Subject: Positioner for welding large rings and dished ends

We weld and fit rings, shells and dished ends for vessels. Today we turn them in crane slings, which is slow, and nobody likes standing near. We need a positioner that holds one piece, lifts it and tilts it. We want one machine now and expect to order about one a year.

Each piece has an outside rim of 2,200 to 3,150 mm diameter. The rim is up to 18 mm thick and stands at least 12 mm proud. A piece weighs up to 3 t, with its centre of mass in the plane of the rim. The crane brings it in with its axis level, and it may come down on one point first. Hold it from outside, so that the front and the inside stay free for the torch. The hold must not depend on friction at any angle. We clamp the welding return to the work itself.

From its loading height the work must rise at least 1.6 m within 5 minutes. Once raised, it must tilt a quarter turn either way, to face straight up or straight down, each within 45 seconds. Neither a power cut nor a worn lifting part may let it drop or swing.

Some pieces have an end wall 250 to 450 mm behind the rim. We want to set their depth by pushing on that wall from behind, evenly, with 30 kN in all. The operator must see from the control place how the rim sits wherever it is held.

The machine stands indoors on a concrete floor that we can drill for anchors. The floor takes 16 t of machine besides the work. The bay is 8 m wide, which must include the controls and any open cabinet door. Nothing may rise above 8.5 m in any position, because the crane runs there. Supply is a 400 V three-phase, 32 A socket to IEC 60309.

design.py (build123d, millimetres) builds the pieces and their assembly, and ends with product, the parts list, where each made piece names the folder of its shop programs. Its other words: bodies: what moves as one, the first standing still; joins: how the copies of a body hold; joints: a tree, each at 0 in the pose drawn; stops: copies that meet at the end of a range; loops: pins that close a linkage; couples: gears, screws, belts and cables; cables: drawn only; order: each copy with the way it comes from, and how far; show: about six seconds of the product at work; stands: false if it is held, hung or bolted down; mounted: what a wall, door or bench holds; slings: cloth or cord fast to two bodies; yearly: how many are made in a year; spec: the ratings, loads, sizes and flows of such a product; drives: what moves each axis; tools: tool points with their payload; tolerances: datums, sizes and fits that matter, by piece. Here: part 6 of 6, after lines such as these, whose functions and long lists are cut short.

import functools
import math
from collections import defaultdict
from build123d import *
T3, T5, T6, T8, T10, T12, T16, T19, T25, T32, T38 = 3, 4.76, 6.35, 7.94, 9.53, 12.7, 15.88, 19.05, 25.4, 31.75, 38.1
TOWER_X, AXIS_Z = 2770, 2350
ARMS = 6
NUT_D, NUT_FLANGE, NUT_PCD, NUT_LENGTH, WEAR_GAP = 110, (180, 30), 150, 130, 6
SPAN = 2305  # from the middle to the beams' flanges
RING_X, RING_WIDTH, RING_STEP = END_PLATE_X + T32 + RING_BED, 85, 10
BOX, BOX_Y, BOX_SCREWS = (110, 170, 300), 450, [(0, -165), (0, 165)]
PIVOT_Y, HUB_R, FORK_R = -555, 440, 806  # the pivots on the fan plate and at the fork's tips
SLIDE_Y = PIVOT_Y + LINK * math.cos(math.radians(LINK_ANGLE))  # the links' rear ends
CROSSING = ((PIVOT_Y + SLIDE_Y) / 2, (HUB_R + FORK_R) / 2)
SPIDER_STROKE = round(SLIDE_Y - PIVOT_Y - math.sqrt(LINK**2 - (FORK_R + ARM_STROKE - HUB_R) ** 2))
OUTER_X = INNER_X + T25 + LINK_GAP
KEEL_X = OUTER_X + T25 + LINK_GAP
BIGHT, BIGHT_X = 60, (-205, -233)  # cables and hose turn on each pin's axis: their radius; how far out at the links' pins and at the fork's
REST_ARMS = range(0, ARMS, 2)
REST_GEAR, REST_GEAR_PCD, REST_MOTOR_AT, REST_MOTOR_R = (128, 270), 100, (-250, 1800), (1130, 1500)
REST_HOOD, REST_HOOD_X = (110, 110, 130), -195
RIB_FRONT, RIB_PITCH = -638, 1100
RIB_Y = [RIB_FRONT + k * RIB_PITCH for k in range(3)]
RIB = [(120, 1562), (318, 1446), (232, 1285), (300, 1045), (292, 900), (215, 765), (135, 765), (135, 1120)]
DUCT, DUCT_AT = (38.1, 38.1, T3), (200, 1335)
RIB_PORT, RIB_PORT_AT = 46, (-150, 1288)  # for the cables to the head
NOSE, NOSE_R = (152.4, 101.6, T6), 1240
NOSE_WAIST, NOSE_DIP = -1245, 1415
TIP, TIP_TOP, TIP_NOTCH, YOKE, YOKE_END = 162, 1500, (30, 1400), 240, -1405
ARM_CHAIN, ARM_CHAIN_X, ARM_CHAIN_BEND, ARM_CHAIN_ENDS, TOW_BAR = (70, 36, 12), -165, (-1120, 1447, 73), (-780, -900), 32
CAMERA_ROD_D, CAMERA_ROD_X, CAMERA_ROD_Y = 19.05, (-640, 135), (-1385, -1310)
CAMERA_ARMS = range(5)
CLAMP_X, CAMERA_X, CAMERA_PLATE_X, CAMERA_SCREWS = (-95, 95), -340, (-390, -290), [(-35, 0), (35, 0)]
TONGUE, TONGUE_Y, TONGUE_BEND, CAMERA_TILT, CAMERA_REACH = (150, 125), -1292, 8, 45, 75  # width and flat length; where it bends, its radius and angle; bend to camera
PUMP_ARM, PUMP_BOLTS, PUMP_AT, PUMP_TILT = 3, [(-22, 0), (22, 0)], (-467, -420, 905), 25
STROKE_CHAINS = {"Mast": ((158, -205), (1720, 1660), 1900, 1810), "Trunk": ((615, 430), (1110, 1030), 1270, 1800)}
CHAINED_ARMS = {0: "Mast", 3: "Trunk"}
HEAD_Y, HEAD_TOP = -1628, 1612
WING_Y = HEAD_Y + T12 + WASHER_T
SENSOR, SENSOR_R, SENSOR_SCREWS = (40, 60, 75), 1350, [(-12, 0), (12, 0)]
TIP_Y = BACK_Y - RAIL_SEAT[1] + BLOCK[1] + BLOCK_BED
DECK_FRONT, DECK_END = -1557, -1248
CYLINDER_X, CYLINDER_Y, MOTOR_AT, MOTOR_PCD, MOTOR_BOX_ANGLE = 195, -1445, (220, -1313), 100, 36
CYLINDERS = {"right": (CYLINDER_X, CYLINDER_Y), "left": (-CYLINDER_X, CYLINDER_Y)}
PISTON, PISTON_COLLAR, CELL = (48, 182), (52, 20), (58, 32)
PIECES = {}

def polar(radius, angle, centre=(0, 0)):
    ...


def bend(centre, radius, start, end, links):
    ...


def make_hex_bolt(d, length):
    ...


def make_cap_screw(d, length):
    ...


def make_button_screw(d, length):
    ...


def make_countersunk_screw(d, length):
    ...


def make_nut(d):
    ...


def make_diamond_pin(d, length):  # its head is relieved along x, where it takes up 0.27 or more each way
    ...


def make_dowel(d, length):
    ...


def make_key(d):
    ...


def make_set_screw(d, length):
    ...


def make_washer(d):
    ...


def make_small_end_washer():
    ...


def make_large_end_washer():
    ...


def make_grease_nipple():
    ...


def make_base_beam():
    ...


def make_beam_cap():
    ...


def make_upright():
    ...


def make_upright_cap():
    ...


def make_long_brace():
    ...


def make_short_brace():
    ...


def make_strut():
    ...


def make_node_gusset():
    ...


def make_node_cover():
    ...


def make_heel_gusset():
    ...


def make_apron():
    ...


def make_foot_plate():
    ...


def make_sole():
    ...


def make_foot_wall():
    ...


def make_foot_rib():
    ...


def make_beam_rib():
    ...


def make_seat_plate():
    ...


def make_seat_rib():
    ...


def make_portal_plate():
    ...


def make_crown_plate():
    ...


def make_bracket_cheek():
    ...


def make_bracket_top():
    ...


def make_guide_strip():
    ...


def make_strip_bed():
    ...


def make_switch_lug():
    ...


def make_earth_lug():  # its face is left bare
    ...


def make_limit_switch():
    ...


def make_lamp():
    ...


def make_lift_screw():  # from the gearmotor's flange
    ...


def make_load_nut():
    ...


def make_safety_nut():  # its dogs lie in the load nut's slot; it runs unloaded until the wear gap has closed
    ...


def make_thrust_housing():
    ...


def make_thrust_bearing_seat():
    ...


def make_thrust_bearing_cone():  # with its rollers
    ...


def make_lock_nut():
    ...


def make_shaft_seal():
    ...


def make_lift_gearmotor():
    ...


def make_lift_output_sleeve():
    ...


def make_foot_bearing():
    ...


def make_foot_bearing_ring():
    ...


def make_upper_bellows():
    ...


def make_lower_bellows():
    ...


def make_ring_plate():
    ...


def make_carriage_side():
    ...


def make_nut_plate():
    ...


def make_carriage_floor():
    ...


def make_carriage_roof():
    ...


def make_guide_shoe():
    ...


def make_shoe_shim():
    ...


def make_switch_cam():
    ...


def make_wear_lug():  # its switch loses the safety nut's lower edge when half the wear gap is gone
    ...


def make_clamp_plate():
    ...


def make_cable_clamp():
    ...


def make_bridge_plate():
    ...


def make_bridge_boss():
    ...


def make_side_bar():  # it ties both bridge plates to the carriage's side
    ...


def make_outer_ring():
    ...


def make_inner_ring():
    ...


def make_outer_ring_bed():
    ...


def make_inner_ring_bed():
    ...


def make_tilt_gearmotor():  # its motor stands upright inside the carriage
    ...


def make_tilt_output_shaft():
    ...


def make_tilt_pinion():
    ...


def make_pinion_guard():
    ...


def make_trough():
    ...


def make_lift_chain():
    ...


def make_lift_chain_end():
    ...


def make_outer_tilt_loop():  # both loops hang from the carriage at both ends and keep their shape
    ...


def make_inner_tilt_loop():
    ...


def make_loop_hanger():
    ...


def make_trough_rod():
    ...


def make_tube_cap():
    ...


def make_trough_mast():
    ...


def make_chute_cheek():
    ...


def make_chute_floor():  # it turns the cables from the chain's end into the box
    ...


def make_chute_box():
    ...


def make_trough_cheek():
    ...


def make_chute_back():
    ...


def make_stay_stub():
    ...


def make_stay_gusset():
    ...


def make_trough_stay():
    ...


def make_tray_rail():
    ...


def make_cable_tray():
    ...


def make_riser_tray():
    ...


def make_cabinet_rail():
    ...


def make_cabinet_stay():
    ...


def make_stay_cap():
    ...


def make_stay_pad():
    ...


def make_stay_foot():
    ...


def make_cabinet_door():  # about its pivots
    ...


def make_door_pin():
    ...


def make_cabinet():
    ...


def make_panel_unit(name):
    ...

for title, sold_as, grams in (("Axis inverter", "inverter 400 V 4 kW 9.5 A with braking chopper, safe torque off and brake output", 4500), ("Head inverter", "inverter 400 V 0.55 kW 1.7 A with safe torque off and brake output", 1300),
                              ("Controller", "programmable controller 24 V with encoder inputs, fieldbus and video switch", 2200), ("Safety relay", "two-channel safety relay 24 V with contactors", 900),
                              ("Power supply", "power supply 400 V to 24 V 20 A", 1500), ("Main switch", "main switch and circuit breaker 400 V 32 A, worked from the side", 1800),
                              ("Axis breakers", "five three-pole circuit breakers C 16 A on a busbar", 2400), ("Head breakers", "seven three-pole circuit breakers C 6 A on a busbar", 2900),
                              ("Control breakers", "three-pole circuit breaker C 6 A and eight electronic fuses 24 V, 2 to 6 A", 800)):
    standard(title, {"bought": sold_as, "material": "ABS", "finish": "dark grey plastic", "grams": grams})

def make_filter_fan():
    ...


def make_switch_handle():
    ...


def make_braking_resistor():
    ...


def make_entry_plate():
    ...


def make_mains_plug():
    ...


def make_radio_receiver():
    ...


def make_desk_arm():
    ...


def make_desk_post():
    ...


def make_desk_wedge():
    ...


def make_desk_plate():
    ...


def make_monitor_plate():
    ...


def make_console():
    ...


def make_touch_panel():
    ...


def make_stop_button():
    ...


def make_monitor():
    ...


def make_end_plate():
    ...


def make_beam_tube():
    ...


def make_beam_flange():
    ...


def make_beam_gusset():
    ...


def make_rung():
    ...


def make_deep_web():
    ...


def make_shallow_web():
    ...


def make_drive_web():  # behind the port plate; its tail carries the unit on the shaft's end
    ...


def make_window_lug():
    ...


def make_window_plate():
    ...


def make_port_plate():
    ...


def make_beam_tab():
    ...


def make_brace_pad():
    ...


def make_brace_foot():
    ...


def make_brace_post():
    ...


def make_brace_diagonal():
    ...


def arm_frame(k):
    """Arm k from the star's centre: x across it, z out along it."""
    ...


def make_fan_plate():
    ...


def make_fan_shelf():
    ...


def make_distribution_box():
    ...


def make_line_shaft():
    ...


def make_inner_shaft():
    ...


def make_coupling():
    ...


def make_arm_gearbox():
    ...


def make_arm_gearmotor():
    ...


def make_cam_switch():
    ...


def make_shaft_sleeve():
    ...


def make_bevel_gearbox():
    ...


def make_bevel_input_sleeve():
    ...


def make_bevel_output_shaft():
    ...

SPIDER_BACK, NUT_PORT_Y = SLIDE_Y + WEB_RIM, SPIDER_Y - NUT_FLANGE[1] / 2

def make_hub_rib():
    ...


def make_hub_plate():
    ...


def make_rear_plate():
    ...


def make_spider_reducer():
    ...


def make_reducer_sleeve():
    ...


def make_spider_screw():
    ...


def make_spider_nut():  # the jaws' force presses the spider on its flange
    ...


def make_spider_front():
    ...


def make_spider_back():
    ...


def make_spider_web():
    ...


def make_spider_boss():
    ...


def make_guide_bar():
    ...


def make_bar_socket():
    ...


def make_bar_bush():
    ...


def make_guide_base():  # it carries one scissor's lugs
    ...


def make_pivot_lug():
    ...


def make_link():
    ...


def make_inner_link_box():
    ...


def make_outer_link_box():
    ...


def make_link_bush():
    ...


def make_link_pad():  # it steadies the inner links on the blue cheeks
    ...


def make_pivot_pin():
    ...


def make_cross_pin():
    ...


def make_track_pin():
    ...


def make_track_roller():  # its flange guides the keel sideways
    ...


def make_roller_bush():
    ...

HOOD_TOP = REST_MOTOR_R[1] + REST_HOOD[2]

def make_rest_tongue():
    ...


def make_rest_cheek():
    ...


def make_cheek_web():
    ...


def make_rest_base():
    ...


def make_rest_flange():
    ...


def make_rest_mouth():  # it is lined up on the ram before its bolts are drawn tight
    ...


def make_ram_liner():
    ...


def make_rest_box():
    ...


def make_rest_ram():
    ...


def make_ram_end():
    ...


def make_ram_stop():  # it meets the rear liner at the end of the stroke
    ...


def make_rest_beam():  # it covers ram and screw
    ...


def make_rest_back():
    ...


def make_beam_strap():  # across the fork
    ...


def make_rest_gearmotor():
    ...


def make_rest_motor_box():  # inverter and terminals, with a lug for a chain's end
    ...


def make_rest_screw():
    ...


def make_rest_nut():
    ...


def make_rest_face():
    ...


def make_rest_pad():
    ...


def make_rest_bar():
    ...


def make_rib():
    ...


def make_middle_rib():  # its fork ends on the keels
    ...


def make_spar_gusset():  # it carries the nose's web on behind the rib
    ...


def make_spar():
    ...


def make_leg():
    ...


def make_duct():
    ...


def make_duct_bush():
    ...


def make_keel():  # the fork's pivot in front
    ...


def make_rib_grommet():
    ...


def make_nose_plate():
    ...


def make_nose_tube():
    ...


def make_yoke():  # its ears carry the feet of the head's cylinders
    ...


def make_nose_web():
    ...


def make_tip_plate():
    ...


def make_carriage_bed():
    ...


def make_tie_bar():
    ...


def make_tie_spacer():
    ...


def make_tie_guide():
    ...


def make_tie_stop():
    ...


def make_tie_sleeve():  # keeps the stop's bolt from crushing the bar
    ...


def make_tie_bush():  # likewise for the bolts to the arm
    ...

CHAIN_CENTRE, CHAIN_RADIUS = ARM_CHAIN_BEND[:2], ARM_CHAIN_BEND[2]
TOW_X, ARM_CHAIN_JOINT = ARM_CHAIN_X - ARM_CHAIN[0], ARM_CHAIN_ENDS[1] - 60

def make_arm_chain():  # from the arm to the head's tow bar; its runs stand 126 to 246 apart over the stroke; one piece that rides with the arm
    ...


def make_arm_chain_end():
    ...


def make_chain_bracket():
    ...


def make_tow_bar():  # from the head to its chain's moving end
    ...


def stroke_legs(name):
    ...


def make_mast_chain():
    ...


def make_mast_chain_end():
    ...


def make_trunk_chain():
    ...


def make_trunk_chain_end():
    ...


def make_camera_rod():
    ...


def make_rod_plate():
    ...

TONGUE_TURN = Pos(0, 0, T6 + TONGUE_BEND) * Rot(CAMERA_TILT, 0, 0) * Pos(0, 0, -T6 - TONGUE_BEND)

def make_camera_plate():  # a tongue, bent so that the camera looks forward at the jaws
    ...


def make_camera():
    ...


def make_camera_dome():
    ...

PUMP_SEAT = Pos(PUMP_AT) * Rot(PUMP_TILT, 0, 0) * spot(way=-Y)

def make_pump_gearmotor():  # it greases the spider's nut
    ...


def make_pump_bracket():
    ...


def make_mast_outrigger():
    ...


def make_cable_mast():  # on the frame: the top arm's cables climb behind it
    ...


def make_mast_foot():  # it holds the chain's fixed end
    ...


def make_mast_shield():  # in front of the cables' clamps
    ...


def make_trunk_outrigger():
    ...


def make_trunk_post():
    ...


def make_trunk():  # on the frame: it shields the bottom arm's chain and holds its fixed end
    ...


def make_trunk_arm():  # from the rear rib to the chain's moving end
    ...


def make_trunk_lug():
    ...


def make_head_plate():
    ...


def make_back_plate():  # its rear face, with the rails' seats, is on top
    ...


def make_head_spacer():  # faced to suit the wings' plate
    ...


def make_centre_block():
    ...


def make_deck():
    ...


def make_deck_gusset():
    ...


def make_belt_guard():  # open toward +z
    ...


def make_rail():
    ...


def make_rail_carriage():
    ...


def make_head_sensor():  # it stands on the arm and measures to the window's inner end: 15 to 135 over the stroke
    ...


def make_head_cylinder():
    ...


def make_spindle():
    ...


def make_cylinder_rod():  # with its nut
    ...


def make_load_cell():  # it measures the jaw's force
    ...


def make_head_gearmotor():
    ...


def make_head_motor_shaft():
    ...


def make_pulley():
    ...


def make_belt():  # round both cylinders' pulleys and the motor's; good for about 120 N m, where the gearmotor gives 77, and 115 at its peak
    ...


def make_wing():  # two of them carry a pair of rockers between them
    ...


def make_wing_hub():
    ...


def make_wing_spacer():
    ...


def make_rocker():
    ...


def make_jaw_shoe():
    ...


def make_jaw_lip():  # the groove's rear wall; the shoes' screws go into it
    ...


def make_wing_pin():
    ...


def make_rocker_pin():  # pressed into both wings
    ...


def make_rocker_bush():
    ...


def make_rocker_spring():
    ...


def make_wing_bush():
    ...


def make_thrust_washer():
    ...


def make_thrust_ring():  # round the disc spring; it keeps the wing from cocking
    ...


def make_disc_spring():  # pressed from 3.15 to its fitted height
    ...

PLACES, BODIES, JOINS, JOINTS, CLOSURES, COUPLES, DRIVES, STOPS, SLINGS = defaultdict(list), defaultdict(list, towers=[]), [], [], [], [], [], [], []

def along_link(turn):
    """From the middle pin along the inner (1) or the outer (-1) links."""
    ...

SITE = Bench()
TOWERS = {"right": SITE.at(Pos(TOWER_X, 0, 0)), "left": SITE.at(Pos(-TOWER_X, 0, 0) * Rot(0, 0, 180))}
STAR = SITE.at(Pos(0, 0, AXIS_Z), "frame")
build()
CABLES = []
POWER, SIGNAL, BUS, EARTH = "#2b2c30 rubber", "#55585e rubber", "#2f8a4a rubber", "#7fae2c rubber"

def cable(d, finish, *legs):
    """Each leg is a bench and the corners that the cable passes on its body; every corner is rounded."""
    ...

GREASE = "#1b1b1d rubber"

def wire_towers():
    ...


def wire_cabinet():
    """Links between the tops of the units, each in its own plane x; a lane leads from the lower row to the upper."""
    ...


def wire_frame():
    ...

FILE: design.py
def wire_arm(k):
    side, level, chain_name = (1 if k < 3 else -1), (40, 15, -15, -40, -15, 15)[k], CHAINED_ARMS.get(k)
    frame, spider, arm, head = (STAR.at(arm_frame(k), body) for body in ("frame", "spider", f"arm {k + 1}", f"head {k + 1}"))
    inner, outer = (frame.at(along_link(turn), f"{name} links {k + 1}") for name, turn in (("inner", 1), ("outer", -1)))
    outside = -KEEL_X - T25 - 13

    def bight(x, y, r, below, above):
        """A half turn from one body to the next, with its crown on their pin's axis, so that the stroke takes no length."""
        return [(frame.at(body=bench.body), [(x, y, r + way * BIGHT)]) for bench, way in ((below, -1), (above, 1))]

    def to_arm(lane):
        """From the box along the rear beam, and over the stroke: by the arm's chain, or tied along its links."""
        x, y = side * (SPAN - 40 + lane), 700 - lane
        start = [(x, BOX_Y + BOX[1] / 2, level), (x, y, level)]
        if chain_name:
            (fixed, moving), (_, ends, top, plane) = stroke_legs(chain_name), STROKE_CHAINS[chain_name]
            x, at = side * (fixed + 90), plane + lane
            trunk = [(side * (1500 - lane), y, level), (side * (1300 - lane), y + 240, level), (x - side * lane, y + 240, level), (x - side * lane, at, level)]
            arch = [(u, at, v) for u, v in bend(((fixed + moving) / 2, top), (fixed - moving) / 2 + 1, -30, 210, 8)]
            out = [(moving, at, ends[1] - 20), (moving + 120, at, ends[1] - 20)] if moving < 0 else [(moving, at, ends[1] - 90), (200, at, ends[1] - 90)]
            return [(STAR, start + trunk), (frame, [(fixed, at, 400), (fixed, at, ends[0] + 60)]), (arm, arch + out)]
        trunk, y = [(side * (640 + lane), y, level), (side * (640 + lane), -250, level)], -380 + lane
        x, fork_x = (at + lane for at in BIGHT_X)
        hub = [(220, y, 345), (x, y, 345)] if k % 3 == 1 else [(x, y - 40, HUB_R - BIGHT)]
        return [(STAR, start + trunk), (frame, hub), *bight(x, PIVOT_Y, HUB_R, frame, inner),
                (inner, [(-OUTER_X - 6, -400 + lane, -lane), (-OUTER_X - 6, -290, -lane), (x, -200, -lane)]), *bight(x, *CROSSING, inner, outer),
                (outer, [(outside, -240, lane), (outside, -400, lane)]), *bight(fork_x, PIVOT_Y, FORK_R, outer, arm), (arm, [(outside, lane - 440, 920)])]

    def to_nose(lane, dx, dr):
        """On to the front of the first rib: through the duct, or through the grommet."""
        if chain_name:
            x, r = dx - DUCT_AT[0], dr + DUCT_AT[1]
            way = [(-60, RIB_Y[2] + 170 + lane, r), (x, RIB_Y[2] + 100, r)]
        else:
            x, r = dx + RIB_PORT_AT[0], dr + RIB_PORT_AT[1]
            way = [(x, lane - 520, r)]
        return [*to_arm(lane), (arm, [*way, (x, RIB_FRONT - 60, r)])]

    x, r, tow = ARM_CHAIN_X - ARM_CHAIN[0] / 2, CHAIN_CENTRE[1], TOW_X - T10 - 14
    chained = [(x, RIB_FRONT - 60, r + CHAIN_RADIUS), *((x, u, v) for u, v in bend(CHAIN_CENTRE, CHAIN_RADIUS + 2, 45, 315, 6))]
    towed = [(u, y, r - CHAIN_RADIUS) for u, y in ((x, ARM_CHAIN_JOINT + 10), (x, ARM_CHAIN_ENDS[1] + 70), (tow - 20, ARM_CHAIN_ENDS[1] + 70), (tow, -1000), (tow, CYLINDER_Y + 70))]
    under_deck = [(-210, CYLINDER_Y + 70, HEAD_TOP - 15), (130, DECK_END + 30, HEAD_TOP - 15)]
    terminals = head.at(Pos(*MOTOR_AT, HEAD_TOP) * Rot(0, 0, -MOTOR_BOX_ANGLE)), [(81, 140, -40), (81, 140, -195), (81, 44, -195)]
    cable(11, POWER, *to_nose(-6, 8, -5), (arm, chained), (head, towed + under_deck), terminals)
    over = TIP_NOTCH[1] + 36
    cable(5, SIGNAL, *to_nose(4, -10, -8), (arm, [(-130, -820, 1290), (-105, -1310, 1290), (-105, -1330, over), (0, -1345, over), (0, TIP_Y - 30, over), (0, TIP_Y - 30, SENSOR_R + 52)]))
    cell, plug, between = NOSE_R + CELL[1] / 2, CYLINDER_Y + CELL[0] / 2, sum(CAMERA_ROD_Y) / 2
    cable(5, SIGNAL, *to_nose(10, -10, -1), (arm, [(-135, -820, 1280), (-135, NOSE_WAIST, 1265), (-CYLINDER_X, between, cell), (-CYLINDER_X, plug, cell)]))
    half = [(*polar(CELL[0] / 2, 135, CYLINDERS["right"]), cell), (146, YOKE_END + 10, cell), (146, between, cell), (146, between, NOSE_R - 10)]
    cable(5, SIGNAL, (arm, [*half, *((-x, y, r) for x, y, r in half[::-1])]))
    if k in CAMERA_ARMS:
        back = arm.at(Pos(CAMERA_X, TONGUE_Y, NOSE_R - CAMERA_ROD_D) * Rot(0, 180, 0) * TONGUE_TURN * Pos(0, CAMERA_REACH, T6))
        cable(6, POWER, *to_nose(17, -6, 9), (arm, [(CAMERA_X, -760, 1280)]), (back, [(0, 0, -120), (0, 0, 0)]))
    if k in REST_ARMS:
        x, y, r = REST_HOOD_X + REST_HOOD[0] / 2, REST_MOTOR_AT[1], HOOD_TOP - 90
        along = [] if chain_name else [(-110, -380, RIB[-1][1] - 25), (-110, RIB_Y[2] + 110, RIB[-1][1] - 25), (-80, y - 60, 1300)]
        cable(9, POWER, *to_arm(-17), (arm, [*along, (x + 75, y, r), (x, y, r)]))
    if k == PUMP_ARM:
        pump = arm.at(PUMP_SEAT)
        cable(6, SIGNAL, *to_nose(-17, 8, 9), (arm, [(-400, -700, 1230)]), (pump, [(0, 260, -20), (0, 128, -20)]))
        cable(6, GREASE, (pump, [(50, -10, 50), (150, -10, 50)]), *bight(BIGHT_X[1], PIVOT_Y, FORK_R, outer, arm)[::-1],
              (outer, [(outside, -400, 0), (outside, -240, 0), (-KEEL_X - 20, 0, 0), (-KEEL_X - 5, 430, 0)]), *bight(BIGHT_X[0], SLIDE_Y, HUB_R, spider, outer)[::-1],
              (spider, [(-KEEL_X - 5, SLIDE_Y - 170, 350), (-20, 250, 365), (0, NUT_PORT_Y - 60, 365), (0, NUT_PORT_Y, 160), (0, NUT_PORT_Y, NUT_FLANGE[0] / 2)]))


wire_towers()
wire_cabinet()
wire_frame()
for number in range(ARMS):
    wire_arm(number)

if __name__ == "__main__":
    assembly = Compound(children=[
        *[place * make_small_end_washer() for place in PLACES["Small end washer"]],  # Small end washer
        *[place * make_large_end_washer() for place in PLACES["Large end washer"]],  # Large end washer
        *[place * make_grease_nipple() for place in PLACES["Grease nipple"]],  # Grease nipple
        *[place * make_base_beam() for place in PLACES["Base beam"]],  # Base beam
        *[place * make_beam_cap() for place in PLACES["Beam cap"]],  # Beam cap
        *[place * make_upright() for place in PLACES["Upright"]],  # Upright
        *[place * make_upright_cap() for place in PLACES["Upright cap"]],  # Upright cap
        *[place * make_long_brace() for place in PLACES["Long brace"]],  # Long brace
        *[place * make_short_brace() for place in PLACES["Short brace"]],  # Short brace
        *[place * make_strut() for place in PLACES["Strut"]],  # Strut
        *[place * make_node_gusset() for place in PLACES["Node gusset"]],  # Node gusset
        *[place * make_node_cover() for place in PLACES["Node cover"]],  # Node cover
        *[place * make_heel_gusset() for place in PLACES["Heel gusset"]],  # Heel gusset
        *[place * make_apron() for place in PLACES["Apron"]],  # Apron
        *[place * make_foot_plate() for place in PLACES["Foot plate"]],  # Foot plate
        *[place * make_sole() for place in PLACES["Sole"]],  # Sole
        *[place * make_foot_wall() for place in PLACES["Foot wall"]],  # Foot wall
        *[place * make_foot_rib() for place in PLACES["Foot rib"]],  # Foot rib
        *[place * make_beam_rib() for place in PLACES["Beam rib"]],  # Beam rib
        *[place * make_seat_plate() for place in PLACES["Seat plate"]],  # Seat plate
        *[place * make_seat_rib() for place in PLACES["Seat rib"]],  # Seat rib
        *[place * make_portal_plate() for place in PLACES["Portal plate"]],  # Portal plate
        *[place * make_crown_plate() for place in PLACES["Crown plate"]],  # Crown plate
        *[place * make_bracket_cheek() for place in PLACES["Bracket cheek"]],  # Bracket cheek
        *[place * make_bracket_top() for place in PLACES["Bracket top"]],  # Bracket top
        *[place * make_guide_strip() for place in PLACES["Guide strip"]],  # Guide strip
        *[place * make_strip_bed() for place in PLACES["Strip bed"]],  # Strip bed
        *[place * make_switch_lug() for place in PLACES["Switch lug"]],  # Switch lug
        *[place * make_earth_lug() for place in PLACES["Earth lug"]],  # Earth lug
        *[place * make_limit_switch() for place in PLACES["Limit switch"]],  # Limit switch
        *[place * make_lamp() for place in PLACES["Lamp"]],  # Lamp
        *[place * make_lift_screw() for place in PLACES["Lift screw"]],  # Lift screw
        *[place * make_load_nut() for place in PLACES["Load nut"]],  # Load nut
        *[place * make_safety_nut() for place in PLACES["Safety nut"]],  # Safety nut
        *[place * make_thrust_housing() for place in PLACES["Thrust housing"]],  # Thrust housing
        *[place * make_thrust_bearing_seat() for place in PLACES["Thrust bearing seat"]],  # Thrust bearing seat
        *[place * make_thrust_bearing_cone() for place in PLACES["Thrust bearing cone"]],  # Thrust bearing cone
        *[place * make_lock_nut() for place in PLACES["Lock nut"]],  # Lock nut
        *[place * make_shaft_seal() for place in PLACES["Shaft seal"]],  # Shaft seal
        *[place * make_lift_gearmotor() for place in PLACES["Lift gearmotor"]],  # Lift gearmotor
        *[place * make_lift_output_sleeve() for place in PLACES["Lift output sleeve"]],  # Lift output sleeve
        *[place * make_foot_bearing() for place in PLACES["Foot bearing"]],  # Foot bearing
        *[place * make_foot_bearing_ring() for place in PLACES["Foot bearing ring"]],  # Foot bearing ring
        *[place * make_upper_bellows() for place in PLACES["Upper bellows"]],  # Upper bellows
        *[place * make_lower_bellows() for place in PLACES["Lower bellows"]],  # Lower bellows
        *[place * make_ring_plate() for place in PLACES["Ring plate"]],  # Ring plate
        *[place * make_carriage_side() for place in PLACES["Carriage side"]],  # Carriage side
        *[place * make_nut_plate() for place in PLACES["Nut plate"]],  # Nut plate
        *[place * make_carriage_floor() for place in PLACES["Carriage floor"]],  # Carriage floor
        *[place * make_carriage_roof() for place in PLACES["Carriage roof"]],  # Carriage roof
        *[place * make_guide_shoe() for place in PLACES["Guide shoe"]],  # Guide shoe
        *[place * make_shoe_shim() for place in PLACES["Shoe shim"]],  # Shoe shim
        *[place * make_switch_cam() for place in PLACES["Switch cam"]],  # Switch cam
        *[place * make_wear_lug() for place in PLACES["Wear lug"]],  # Wear lug
        *[place * make_clamp_plate() for place in PLACES["Clamp plate"]],  # Clamp plate
        *[place * make_cable_clamp() for place in PLACES["Cable clamp"]],  # Cable clamp
        *[place * make_bridge_plate() for place in PLACES["Bridge plate"]],  # Bridge plate
        *[place * make_bridge_boss() for place in PLACES["Bridge boss"]],  # Bridge boss
        *[place * make_side_bar() for place in PLACES["Side bar"]],  # Side bar
        *[place * make_outer_ring() for place in PLACES["Outer ring"]],  # Outer ring
        *[place * make_inner_ring() for place in PLACES["Inner ring"]],  # Inner ring
        *[place * make_outer_ring_bed() for place in PLACES["Outer ring bed"]],  # Outer ring bed
        *[place * make_inner_ring_bed() for place in PLACES["Inner ring bed"]],  # Inner ring bed
        *[place * make_tilt_gearmotor() for place in PLACES["Tilt gearmotor"]],  # Tilt gearmotor
        *[place * make_tilt_output_shaft() for place in PLACES["Tilt output shaft"]],  # Tilt output shaft
        *[place * make_tilt_pinion() for place in PLACES["Tilt pinion"]],  # Tilt pinion
        *[place * make_pinion_guard() for place in PLACES["Pinion guard"]],  # Pinion guard
        *[place * make_trough() for place in PLACES["Trough"]],  # Trough
        *[place * make_lift_chain() for place in PLACES["Lift chain"]],  # Lift chain
        *[place * make_lift_chain_end() for place in PLACES["Lift chain end"]],  # Lift chain end
        *[place * make_outer_tilt_loop() for place in PLACES["Outer tilt loop"]],  # Outer tilt loop
        *[place * make_inner_tilt_loop() for place in PLACES["Inner tilt loop"]],  # Inner tilt loop
        *[place * make_loop_hanger() for place in PLACES["Loop hanger"]],  # Loop hanger
        *[place * make_trough_rod() for place in PLACES["Trough rod"]],  # Trough rod
        *[place * make_tube_cap() for place in PLACES["Tube cap"]],  # Tube cap
        *[place * make_trough_mast() for place in PLACES["Trough mast"]],  # Trough mast
        *[place * make_chute_cheek() for place in PLACES["Chute cheek"]],  # Chute cheek
        *[place * make_chute_floor() for place in PLACES["Chute floor"]],  # Chute floor
        *[place * make_chute_box() for place in PLACES["Chute box"]],  # Chute box
        *[place * make_trough_cheek() for place in PLACES["Trough cheek"]],  # Trough cheek
        *[place * make_chute_back() for place in PLACES["Chute back"]],  # Chute back
        *[place * make_stay_stub() for place in PLACES["Stay stub"]],  # Stay stub
        *[place * make_stay_gusset() for place in PLACES["Stay gusset"]],  # Stay gusset
        *[place * make_trough_stay() for place in PLACES["Trough stay"]],  # Trough stay
        *[place * make_tray_rail() for place in PLACES["Tray rail"]],  # Tray rail
        *[place * make_cable_tray() for place in PLACES["Cable tray"]],  # Cable tray
        *[place * make_riser_tray() for place in PLACES["Riser tray"]],  # Riser tray
        *[place * make_cabinet_rail() for place in PLACES["Cabinet rail"]],  # Cabinet rail
        *[place * make_cabinet_stay() for place in PLACES["Cabinet stay"]],  # Cabinet stay
        *[place * make_stay_cap() for place in PLACES["Stay cap"]],  # Stay cap
        *[place * make_stay_pad() for place in PLACES["Stay pad"]],  # Stay pad
        *[place * make_stay_foot() for place in PLACES["Stay foot"]],  # Stay foot
        *[place * make_cabinet_door() for place in PLACES["Cabinet door"]],  # Cabinet door
        *[place * make_door_pin() for place in PLACES["Door pin"]],  # Door pin
        *[place * make_cabinet() for place in PLACES["Cabinet"]],  # Cabinet
        *[place * make_panel_unit("Axis inverter") for place in PLACES["Axis inverter"]],  # Axis inverter
        *[place * make_panel_unit("Head inverter") for place in PLACES["Head inverter"]],  # Head inverter
        *[place * make_panel_unit("Controller") for place in PLACES["Controller"]],  # Controller
        *[place * make_panel_unit("Safety relay") for place in PLACES["Safety relay"]],  # Safety relay
        *[place * make_panel_unit("Power supply") for place in PLACES["Power supply"]],  # Power supply
        *[place * make_panel_unit("Main switch") for place in PLACES["Main switch"]],  # Main switch
        *[place * make_panel_unit("Axis breakers") for place in PLACES["Axis breakers"]],  # Axis breakers
        *[place * make_panel_unit("Head breakers") for place in PLACES["Head breakers"]],  # Head breakers
        *[place * make_panel_unit("Control breakers") for place in PLACES["Control breakers"]],  # Control breakers
        *[place * make_filter_fan() for place in PLACES["Filter fan"]],  # Filter fan
        *[place * make_switch_handle() for place in PLACES["Switch handle"]],  # Switch handle
        *[place * make_braking_resistor() for place in PLACES["Braking resistor"]],  # Braking resistor
        *[place * make_entry_plate() for place in PLACES["Entry plate"]],  # Entry plate
        *[place * make_mains_plug() for place in PLACES["Mains plug"]],  # Mains plug
        *[place * make_radio_receiver() for place in PLACES["Radio receiver"]],  # Radio receiver
        *[place * make_desk_arm() for place in PLACES["Desk arm"]],  # Desk arm
        *[place * make_desk_post() for place in PLACES["Desk post"]],  # Desk post
        *[place * make_desk_wedge() for place in PLACES["Desk wedge"]],  # Desk wedge
        *[place * make_desk_plate() for place in PLACES["Desk plate"]],  # Desk plate
        *[place * make_monitor_plate() for place in PLACES["Monitor plate"]],  # Monitor plate
        *[place * make_console() for place in PLACES["Console"]],  # Console
        *[place * make_touch_panel() for place in PLACES["Touch panel"]],  # Touch panel
        *[place * make_stop_button() for place in PLACES["Stop button"]],  # Stop button
        *[place * make_monitor() for place in PLACES["Monitor"]],  # Monitor
        *[place * make_end_plate() for place in PLACES["End plate"]],  # End plate
        *[place * make_beam_tube() for place in PLACES["Beam tube"]],  # Beam tube
        *[place * make_beam_flange() for place in PLACES["Beam flange"]],  # Beam flange

        *[place * make_beam_gusset() for place in PLACES["Beam gusset"]],  # Beam gusset
        *[place * make_rung() for place in PLACES["Rung"]],  # Rung
        *[place * make_deep_web() for place in PLACES["Deep web"]],  # Deep web
        *[place * make_shallow_web() for place in PLACES["Shallow web"]],  # Shallow web
        *[place * make_drive_web() for place in PLACES["Drive web"]],  # Drive web
        *[place * make_window_lug() for place in PLACES["Window lug"]],  # Window lug
        *[place * make_window_plate() for place in PLACES["Window plate"]],  # Window plate
        *[place * make_port_plate() for place in PLACES["Port plate"]],  # Port plate
        *[place * make_beam_tab() for place in PLACES["Beam tab"]],  # Beam tab
        *[place * make_brace_pad() for place in PLACES["Brace pad"]],  # Brace pad
        *[place * make_brace_foot() for place in PLACES["Brace foot"]],  # Brace foot
        *[place * make_brace_post() for place in PLACES["Brace post"]],  # Brace post
        *[place * make_brace_diagonal() for place in PLACES["Brace diagonal"]],  # Brace diagonal
        *[place * make_fan_plate() for place in PLACES["Fan plate"]],  # Fan plate
        *[place * make_fan_shelf() for place in PLACES["Fan shelf"]],  # Fan shelf
        *[place * make_distribution_box() for place in PLACES["Distribution box"]],  # Distribution box
        *[place * make_line_shaft() for place in PLACES["Line shaft"]],  # Line shaft
        *[place * make_inner_shaft() for place in PLACES["Inner shaft"]],  # Inner shaft
        *[place * make_coupling() for place in PLACES["Coupling"]],  # Coupling
        *[place * make_arm_gearbox() for place in PLACES["Arm gearbox"]],  # Arm gearbox
        *[place * make_arm_gearmotor() for place in PLACES["Arm gearmotor"]],  # Arm gearmotor
        *[place * make_cam_switch() for place in PLACES["Cam switch"]],  # Cam switch
        *[place * make_shaft_sleeve() for place in PLACES["Cam switch sleeve"]],  # Cam switch sleeve
        *[place * make_shaft_sleeve() for place in PLACES["Arm output sleeve"]],  # Arm output sleeve
        *[place * make_bevel_gearbox() for place in PLACES["Bevel gearbox"]],  # Bevel gearbox
        *[place * make_bevel_input_sleeve() for place in PLACES["Bevel input sleeve"]],  # Bevel input sleeve
        *[place * make_bevel_output_shaft() for place in PLACES["Bevel output shaft"]],  # Bevel output shaft
        *[place * make_hub_rib() for place in PLACES["Hub rib"]],  # Hub rib
        *[place * make_hub_plate() for place in PLACES["Hub plate"]],  # Hub plate
        *[place * make_rear_plate() for place in PLACES["Rear plate"]],  # Rear plate
        *[place * make_spider_reducer() for place in PLACES["Spider reducer"]],  # Spider reducer
        *[place * make_reducer_sleeve() for place in PLACES["Reducer sleeve"]],  # Reducer sleeve
        *[place * make_spider_screw() for place in PLACES["Spider screw"]],  # Spider screw
        *[place * make_spider_nut() for place in PLACES["Spider nut"]],  # Spider nut
        *[place * make_spider_front() for place in PLACES["Spider front"]],  # Spider front
        *[place * make_spider_back() for place in PLACES["Spider back"]],  # Spider back
        *[place * make_spider_web() for place in PLACES["Spider web"]],  # Spider web
        *[place * make_spider_boss() for place in PLACES["Spider boss"]],  # Spider boss
        *[place * make_guide_bar() for place in PLACES["Guide bar"]],  # Guide bar
        *[place * make_bar_socket() for place in PLACES["Bar socket"]],  # Bar socket
        *[place * make_bar_bush() for place in PLACES["Bar bush"]],  # Bar bush
        *[place * make_guide_base() for place in PLACES["Guide base"]],  # Guide base
        *[place * make_pivot_lug() for place in PLACES["Pivot lug"]],  # Pivot lug
        *[place * make_link() for place in PLACES["Link"]],  # Link
        *[place * make_inner_link_box() for place in PLACES["Inner link box"]],  # Inner link box
        *[place * make_outer_link_box() for place in PLACES["Outer link box"]],  # Outer link box
        *[place * make_link_bush() for place in PLACES["Link bush"]],  # Link bush
        *[place * make_link_pad() for place in PLACES["Link pad"]],  # Link pad
        *[place * make_pivot_pin() for place in PLACES["Pivot pin"]],  # Pivot pin
        *[place * make_cross_pin() for place in PLACES["Cross pin"]],  # Cross pin
        *[place * make_track_pin() for place in PLACES["Track pin"]],  # Track pin
        *[place * make_track_roller() for place in PLACES["Track roller"]],  # Track roller
        *[place * make_roller_bush() for place in PLACES["Roller bush"]],  # Roller bush
        *[place * make_rest_tongue() for place in PLACES["Rest tongue"]],  # Rest tongue
        *[place * make_rest_cheek() for place in PLACES["Rest cheek"]],  # Rest cheek
        *[place * make_cheek_web() for place in PLACES["Cheek web"]],  # Cheek web
        *[place * make_rest_base() for place in PLACES["Rest base"]],  # Rest base
        *[place * make_rest_flange() for place in PLACES["Rest flange"]],  # Rest flange
        *[place * make_rest_mouth() for place in PLACES["Rest mouth"]],  # Rest mouth
        *[place * make_ram_liner() for place in PLACES["Ram liner"]],  # Ram liner
        *[place * make_rest_box() for place in PLACES["Rest box"]],  # Rest box
        *[place * make_rest_ram() for place in PLACES["Rest ram"]],  # Rest ram
        *[place * make_ram_end() for place in PLACES["Ram end"]],  # Ram end
        *[place * make_ram_stop() for place in PLACES["Ram stop"]],  # Ram stop
        *[place * make_rest_beam() for place in PLACES["Rest beam"]],  # Rest beam
        *[place * make_rest_back() for place in PLACES["Rest back"]],  # Rest back
        *[place * make_beam_strap() for place in PLACES["Beam strap"]],  # Beam strap
        *[place * make_rest_gearmotor() for place in PLACES["Rest gearmotor"]],  # Rest gearmotor
        *[place * make_rest_motor_box() for place in PLACES["Rest motor box"]],  # Rest motor box
        *[place * make_rest_screw() for place in PLACES["Rest screw"]],  # Rest screw
        *[place * make_rest_nut() for place in PLACES["Rest nut"]],  # Rest nut
        *[place * make_rest_face() for place in PLACES["Rest face"]],  # Rest face
        *[place * make_rest_pad() for place in PLACES["Rest pad"]],  # Rest pad
        *[place * make_rest_bar() for place in PLACES["Rest bar"]],  # Rest bar
        *[place * make_rib() for place in PLACES["Rib"]],  # Rib
        *[place * make_middle_rib() for place in PLACES["Middle rib"]],  # Middle rib
        *[place * make_spar_gusset() for place in PLACES["Spar gusset"]],  # Spar gusset
        *[place * make_spar() for place in PLACES["Spar"]],  # Spar
        *[place * make_leg() for place in PLACES["Leg"]],  # Leg
        *[place * make_duct() for place in PLACES["Duct"]],  # Duct
        *[place * make_duct_bush() for place in PLACES["Duct bush"]],  # Duct bush
        *[place * make_keel() for place in PLACES["Keel"]],  # Keel
        *[place * make_rib_grommet() for place in PLACES["Rib grommet"]],  # Rib grommet
        *[place * make_nose_plate() for place in PLACES["Nose plate"]],  # Nose plate
        *[place * make_nose_tube() for place in PLACES["Nose tube"]],  # Nose tube
        *[place * make_yoke() for place in PLACES["Yoke"]],  # Yoke
        *[place * make_nose_web() for place in PLACES["Nose web"]],  # Nose web
        *[place * make_tip_plate() for place in PLACES["Tip plate"]],  # Tip plate
        *[place * make_carriage_bed() for place in PLACES["Carriage bed"]],  # Carriage bed
        *[place * make_tie_bar() for place in PLACES["Tie bar"]],  # Tie bar
        *[place * make_tie_spacer() for place in PLACES["Tie spacer"]],  # Tie spacer
        *[place * make_tie_guide() for place in PLACES["Tie guide"]],  # Tie guide
        *[place * make_tie_stop() for place in PLACES["Tie stop"]],  # Tie stop
        *[place * make_tie_sleeve() for place in PLACES["Tie sleeve"]],  # Tie sleeve
        *[place * make_tie_bush() for place in PLACES["Tie bush"]],  # Tie bush
        *[place * make_arm_chain() for place in PLACES["Arm chain"]],  # Arm chain
        *[place * make_arm_chain_end() for place in PLACES["Arm chain end"]],  # Arm chain end
        *[place * make_chain_bracket() for place in PLACES["Chain bracket"]],  # Chain bracket
        *[place * make_tow_bar() for place in PLACES["Tow bar"]],  # Tow bar
        *[place * make_mast_chain() for place in PLACES["Mast chain"]],  # Mast chain
        *[place * make_mast_chain_end() for place in PLACES["Mast chain end"]],  # Mast chain end
        *[place * make_trunk_chain() for place in PLACES["Trunk chain"]],  # Trunk chain
        *[place * make_trunk_chain_end() for place in PLACES["Trunk chain end"]],  # Trunk chain end
        *[place * make_camera_rod() for place in PLACES["Camera rod"]],  # Camera rod
        *[place * make_rod_plate() for place in PLACES["Rod plate"]],  # Rod plate
        *[place * make_camera_plate() for place in PLACES["Camera plate"]],  # Camera plate
        *[place * make_camera() for place in PLACES["Camera"]],  # Camera
        *[place * make_camera_dome() for place in PLACES["Camera dome"]],  # Camera dome
        *[place * make_pump_gearmotor() for place in PLACES["Pump gearmotor"]],  # Pump gearmotor
        *[place * make_pump_bracket() for place in PLACES["Pump bracket"]],  # Pump bracket
        *[place * make_mast_outrigger() for place in PLACES["Mast outrigger"]],  # Mast outrigger
        *[place * make_cable_mast() for place in PLACES["Cable mast"]],  # Cable mast
        *[place * make_mast_foot() for place in PLACES["Mast foot"]],  # Mast foot
        *[place * make_mast_shield() for place in PLACES["Mast shield"]],  # Mast shield
        *[place * make_trunk_outrigger() for place in PLACES["Trunk outrigger"]],  # Trunk outrigger
        *[place * make_trunk_post() for place in PLACES["Trunk post"]],  # Trunk post
        *[place * make_trunk() for place in PLACES["Trunk"]],  # Trunk
        *[place * make_trunk_arm() for place in PLACES["Trunk arm"]],  # Trunk arm
        *[place * make_trunk_lug() for place in PLACES["Trunk lug"]],  # Trunk lug
        *[place * make_head_plate() for place in PLACES["Head plate"]],  # Head plate
        *[place * make_back_plate() for place in PLACES["Back plate"]],  # Back plate
        *[place * make_head_spacer() for place in PLACES["Head spacer"]],  # Head spacer
        *[place * make_centre_block() for place in PLACES["Centre block"]],  # Centre block
        *[place * make_deck() for place in PLACES["Deck"]],  # Deck
        *[place * make_deck_gusset() for place in PLACES["Deck gusset"]],  # Deck gusset
        *[place * make_belt_guard() for place in PLACES["Belt guard"]],  # Belt guard
        *[place * make_rail() for place in PLACES["Rail"]],  # Rail
        *[place * make_rail_carriage() for place in PLACES["Rail carriage"]],  # Rail carriage
        *[place * make_head_sensor() for place in PLACES["Head sensor"]],  # Head sensor
        *[place * make_head_cylinder() for place in PLACES["Head cylinder"]],  # Head cylinder
        *[place * make_spindle() for place in PLACES["Spindle"]],  # Spindle
        *[place * make_cylinder_rod() for place in PLACES["Cylinder rod"]],  # Cylinder rod
        *[place * make_load_cell() for place in PLACES["Load cell"]],  # Load cell
        *[place * make_head_gearmotor() for place in PLACES["Head gearmotor"]],  # Head gearmotor
        *[place * make_head_motor_shaft() for place in PLACES["Head motor shaft"]],  # Head motor shaft
        *[place * make_pulley() for place in PLACES["Pulley"]],  # Pulley
        *[place * make_belt() for place in PLACES["Belt"]],  # Belt
        *[place * make_wing() for place in PLACES["Wing"]],  # Wing
        *[place * make_wing_hub() for place in PLACES["Wing hub"]],  # Wing hub
        *[place * make_wing_spacer() for place in PLACES["Wing spacer"]],  # Wing spacer
        *[place * make_rocker() for place in PLACES["Rocker"]],  # Rocker
        *[place * make_jaw_shoe() for place in PLACES["Jaw shoe"]],  # Jaw shoe
        *[place * make_jaw_lip() for place in PLACES["Jaw lip"]],  # Jaw lip
        *[place * make_wing_pin() for place in PLACES["Wing pin"]],  # Wing pin
        *[place * make_rocker_pin() for place in PLACES["Rocker pin"]],  # Rocker pin
        *[place * make_rocker_bush() for place in PLACES["Rocker bush"]],  # Rocker bush
        *[place * make_rocker_spring() for place in PLACES["Rocker spring"]],  # Rocker spring
        *[place * make_wing_bush() for place in PLACES["Wing bush"]],  # Wing bush
        *[place * make_thrust_washer() for place in PLACES["Thrust washer"]],  # Thrust washer
        *[place * make_thrust_ring() for place in PLACES["Thrust ring"]],  # Thrust ring
        *[place * make_disc_spring() for place in PLACES["Disc spring"]],  # Disc spring
        *[place * make_button_screw(6, 12) for place in PLACES["Button screw M6x12"]],  # Button screw M6x12
        *[place * make_button_screw(6, 16) for place in PLACES["Button screw M6x16"]],  # Button screw M6x16
        *[place * make_button_screw(6, 30) for place in PLACES["Button screw M6x30"]],  # Button screw M6x30
        *[place * make_button_screw(8, 20) for place in PLACES["Button screw M8x20"]],  # Button screw M8x20
        *[place * make_button_screw(8, 40) for place in PLACES["Button screw M8x40"]],  # Button screw M8x40
        *[place * make_button_screw(8, 50) for place in PLACES["Button screw M8x50"]],  # Button screw M8x50
        *[place * make_cap_screw(4, 16) for place in PLACES["Cap screw M4x16"]],  # Cap screw M4x16
        *[place * make_cap_screw(5, 12) for place in PLACES["Cap screw M5x12"]],  # Cap screw M5x12
        *[place * make_cap_screw(5, 25) for place in PLACES["Cap screw M5x25"]],  # Cap screw M5x25
        *[place * make_cap_screw(5, 50) for place in PLACES["Cap screw M5x50"]],  # Cap screw M5x50
        *[place * make_cap_screw(6, 12) for place in PLACES["Cap screw M6x12"]],  # Cap screw M6x12
        *[place * make_cap_screw(6, 20) for place in PLACES["Cap screw M6x20"]],  # Cap screw M6x20
        *[place * make_cap_screw(6, 25) for place in PLACES["Cap screw M6x25"]],  # Cap screw M6x25
        *[place * make_cap_screw(8, 35) for place in PLACES["Cap screw M8x35"]],  # Cap screw M8x35
        *[place * make_cap_screw(8, 50) for place in PLACES["Cap screw M8x50"]],  # Cap screw M8x50
        *[place * make_cap_screw(12, 50) for place in PLACES["Cap screw M12x50"]],  # Cap screw M12x50
        *[place * make_cap_screw(20, 110) for place in PLACES["Cap screw M20x110"]],  # Cap screw M20x110
        *[place * make_countersunk_screw(8, 35) for place in PLACES["Countersunk screw M8x35"]],  # Countersunk screw M8x35
        *[place * make_diamond_pin(12, 28) for place in PLACES["Diamond pin 12x28"]],  # Diamond pin 12x28
        *[place * make_diamond_pin(25, 50) for place in PLACES["Diamond pin 25x50"]],  # Diamond pin 25x50
        *[place * make_dowel(12, 28) for place in PLACES["Dowel 12x28"]],  # Dowel 12x28
        *[place * make_dowel(12, 40) for place in PLACES["Dowel 12x40"]],  # Dowel 12x40
        *[place * make_dowel(12, 50) for place in PLACES["Dowel 12x50"]],  # Dowel 12x50
        *[place * make_dowel(16, 40) for place in PLACES["Dowel 16x40"]],  # Dowel 16x40
        *[place * make_dowel(25, 50) for place in PLACES["Dowel 25x50"]],  # Dowel 25x50
        *[place * make_hex_bolt(8, 12) for place in PLACES["Hex bolt M8x12"]],  # Hex bolt M8x12
        *[place * make_hex_bolt(8, 16) for place in PLACES["Hex bolt M8x16"]],  # Hex bolt M8x16
        *[place * make_hex_bolt(8, 20) for place in PLACES["Hex bolt M8x20"]],  # Hex bolt M8x20
        *[place * make_hex_bolt(8, 25) for place in PLACES["Hex bolt M8x25"]],  # Hex bolt M8x25
        *[place * make_hex_bolt(8, 30) for place in PLACES["Hex bolt M8x30"]],  # Hex bolt M8x30
        *[place * make_hex_bolt(8, 40) for place in PLACES["Hex bolt M8x40"]],  # Hex bolt M8x40
        *[place * make_hex_bolt(10, 16) for place in PLACES["Hex bolt M10x16"]],  # Hex bolt M10x16
        *[place * make_hex_bolt(10, 25) for place in PLACES["Hex bolt M10x25"]],  # Hex bolt M10x25
        *[place * make_hex_bolt(10, 30) for place in PLACES["Hex bolt M10x30"]],  # Hex bolt M10x30
        *[place * make_hex_bolt(10, 35) for place in PLACES["Hex bolt M10x35"]],  # Hex bolt M10x35
        *[place * make_hex_bolt(10, 40) for place in PLACES["Hex bolt M10x40"]],  # Hex bolt M10x40
        *[place * make_hex_bolt(10, 60) for place in PLACES["Hex bolt M10x60"]],  # Hex bolt M10x60
        *[place * make_hex_bolt(10, 80) for place in PLACES["Hex bolt M10x80"]],  # Hex bolt M10x80
        *[place * make_hex_bolt(12, 16) for place in PLACES["Hex bolt M12x16"]],  # Hex bolt M12x16
        *[place * make_hex_bolt(12, 25) for place in PLACES["Hex bolt M12x25"]],  # Hex bolt M12x25
        *[place * make_hex_bolt(12, 30) for place in PLACES["Hex bolt M12x30"]],  # Hex bolt M12x30
        *[place * make_hex_bolt(12, 35) for place in PLACES["Hex bolt M12x35"]],  # Hex bolt M12x35
        *[place * make_hex_bolt(12, 60) for place in PLACES["Hex bolt M12x60"]],  # Hex bolt M12x60
        *[place * make_hex_bolt(14, 35) for place in PLACES["Hex bolt M14x35"]],  # Hex bolt M14x35
        *[place * make_hex_bolt(16, 30) for place in PLACES["Hex bolt M16x30"]],  # Hex bolt M16x30
        *[place * make_hex_bolt(16, 50) for place in PLACES["Hex bolt M16x50"]],  # Hex bolt M16x50
        *[place * make_hex_bolt(16, 60) for place in PLACES["Hex bolt M16x60"]],  # Hex bolt M16x60
        *[place * make_hex_bolt(16, 110) for place in PLACES["Hex bolt M16x110"]],  # Hex bolt M16x110
        *[place * make_hex_bolt(20, 40) for place in PLACES["Hex bolt M20x40"]],  # Hex bolt M20x40
        *[place * make_hex_bolt(20, 60) for place in PLACES["Hex bolt M20x60"]],  # Hex bolt M20x60
        *[place * make_hex_bolt(24, 80) for place in PLACES["Hex bolt M24x80"]],  # Hex bolt M24x80
        *[place * make_key(20) for place in PLACES["Key 6x6"]],  # Key 6x6
        *[place * make_key(30) for place in PLACES["Key 8x7"]],  # Key 8x7
        *[place * make_key(40) for place in PLACES["Key 12x8"]],  # Key 12x8
        *[place * make_key(50) for place in PLACES["Key 14x9"]],  # Key 14x9
        *[place * make_nut(8) for place in PLACES["Nut M8"]],  # Nut M8
        *[place * make_nut(10) for place in PLACES["Nut M10"]],  # Nut M10
        *[place * make_nut(16) for place in PLACES["Nut M16"]],  # Nut M16
        *[place * make_nut(24) for place in PLACES["Nut M24"]],  # Nut M24
        *[place * make_set_screw(10, 20) for place in PLACES["Set screw M10x20"]],  # Set screw M10x20
        *[place * make_washer(8) for place in PLACES["Washer M8"]],  # Washer M8
    ])

HEADS = [f"head {k + 1}" for k in range(ARMS)]
product = {
    "name": "Two-tower positioner with six-jaw ring fixture",
    "yearly": 1,

    "pieces": PIECES,
    "bodies": dict(BODIES),
    "joins": JOINS,
    "joints": JOINTS,
    "loops": [{"between": ["frame", "left carriage"], "at": [-RING_X, 0, AXIS_Z], "axis": [1, 0, 0]}, *CLOSURES],
    "couples": COUPLES,
    "drives": DRIVES,
    "stops": STOPS,
    "slings": SLINGS,  # the fabric bellows, which fold between tower and carriage
    # Rails: 400 V three-phase, 32 A, from the plug (24 mm cable) through the main switch and the safety relay's contactors to a breaker for each inverter;
    #   24 V, 20 A, from the power supply (C 6 A breaker), through electronic fuses of 2 to 6 A: controller with fan and monitor, safety relay with
    #   radio and switches, the inverters' brakes and encoders, each distribution box, and the lamp.
    # Lift motors, 2 x 3 kW, 6.4 A: axis inverters 1 and 2 (9.5 A, 14 A peak, C 16 A); an 18 mm hybrid cable each, with brake and encoder, up the riser.
    # Tilt motors, 2 x 3 kW, sharing the torque: axis inverters 3 and 4; an 18 mm hybrid cable each, with brake and encoder, through its chain,
    #   and a 12 mm cable from its cam switch to the safety relay.
    #   Lowering the work returns about 1 kW to each; its chopper passes that to a 1.5 kW braking resistor on the roof (10 mm cable).
    # Arm servo, 3 kW: axis inverter 5; an 18 mm hybrid cable through the left chain and ring, then from the left distribution box.
    # Head motors, 6 x 0.37 kW, 1.1 A: head inverters 1 to 6 (1.7 A, limited to 1.65, C 6 A); a 13 mm hybrid cable each, with brake and encoder,
    #   through chain and ring to a distribution box, then 11 mm to the arm and through its chain to the head.
    #   The top and the bottom arm get their cables by the chains on mast and trunk, the four others along their links.
    # Rest motors, 3 x 0.37 kW, with inverters of their own: the seventh head breaker (C 6 A); a 12 mm cable with safe torque off through the right
    #   chain and ring, 9 mm on to the left box, and a 9 mm hybrid cable with the fieldbus to each motor box.
    # Every brake is released by its inverter's brake output. The controller leads the inverters by fieldbus and switches the filter fan.
    # Lift limit switches, 4, and nut wear switches, 2: safety relay inputs; 6 mm cables.
    # Cam switch with encoder (9 mm), head sensors and load cells (5 mm), cameras and grease pump (6 mm): remote inputs and outputs in the
    #   distribution boxes, which have 24 V (12 mm), the fieldbus (9 mm) and, on the left, the safety circuit (12 mm) through chain and ring.
    #   The cables through the rings are torsion cables; they twist 90 degrees over 1 m between their two clamps.
    # Console: touch panel to the controller, stop button to the safety relay; 10 mm cables. Radio receiver: to the safety relay, which passes
    #   its other channels on to the controller (6 mm). Monitor, radio receiver, lamp: 7 mm cables.
    # Earth: a core in every motor cable, and 16 mm2 from the main switch's terminal to a screw on each tower and on the frame.
    # The controller runs lift, tilt or grip, one at a time: 13 A at most.
    # The stop button and the radio's stop open the contactors and, by a 6 mm line, every inverter's safe torque off, and the brakes fall in.
    # Grease: the pump feeds the spider's nut by a 6 mm hose; lift nuts, thrust bearings and shoes have nipples; the links' bushes run dry.
    "cables": CABLES,
    # The work is a ring, dished end or shell with a rim: 2190 to 3160 over the rim, which is up to 18 thick and stands 12 or more proud.
    #   The rim lies in the jaws' grooves, which carry it jaws up and jaws down; no load hangs on friction, and work without a rim is not taken.
    #   The rests only place work that has an end wall. Work that reaches over 230 behind its rim needs the cameras in their outer holes.
    # A head stops closing at 10 kN on its two load cells, and any head at 30 kN stops the arms. Lift and tilt are barred unless all six jaws press
    #   with their encoders at the rim's diameter: a jaw that has missed the rim stands 12 off it.
    # The work's centre lies in the plane of the grooves. All of it is listed on the lowest head, as when it is set down there.
    "tools": [{"on": "Back plate-4", "at": [0, WING_Y + T10 + T19 / 2, AXIS_Z], "payload_kg": 3000}],
    # These dowel holes are reamed through both pieces, once they are lined up and bolted.
    "tolerances": {"together": [["Fan plate", "Guide base"]]},
    "order": SITE.steps,
    "show": [
        {"move": {"arms": SPIDER_STROKE}, "seconds": 1},
        {"move": {"arms": 40, **{f"rest {k + 1}": 200 for k in REST_ARMS}}, "seconds": 1},
        {"move": {head: -80 for head in HEADS}, "seconds": 0.8},
        {"move": {"lift": 1300}, "seconds": 1.5},
        {"move": {"tilt": -90}, "seconds": 2},
    ],
    "stands": False,  # it is anchored
    "mounted": [copy for copy in BODIES["towers"] if copy.startswith("Sole")],  # on grout, with M24 anchors that belong to the floor
    "spec": {"grams": 13500000, "volts": 400, "watts": 17200},  # the mass is an estimate
}
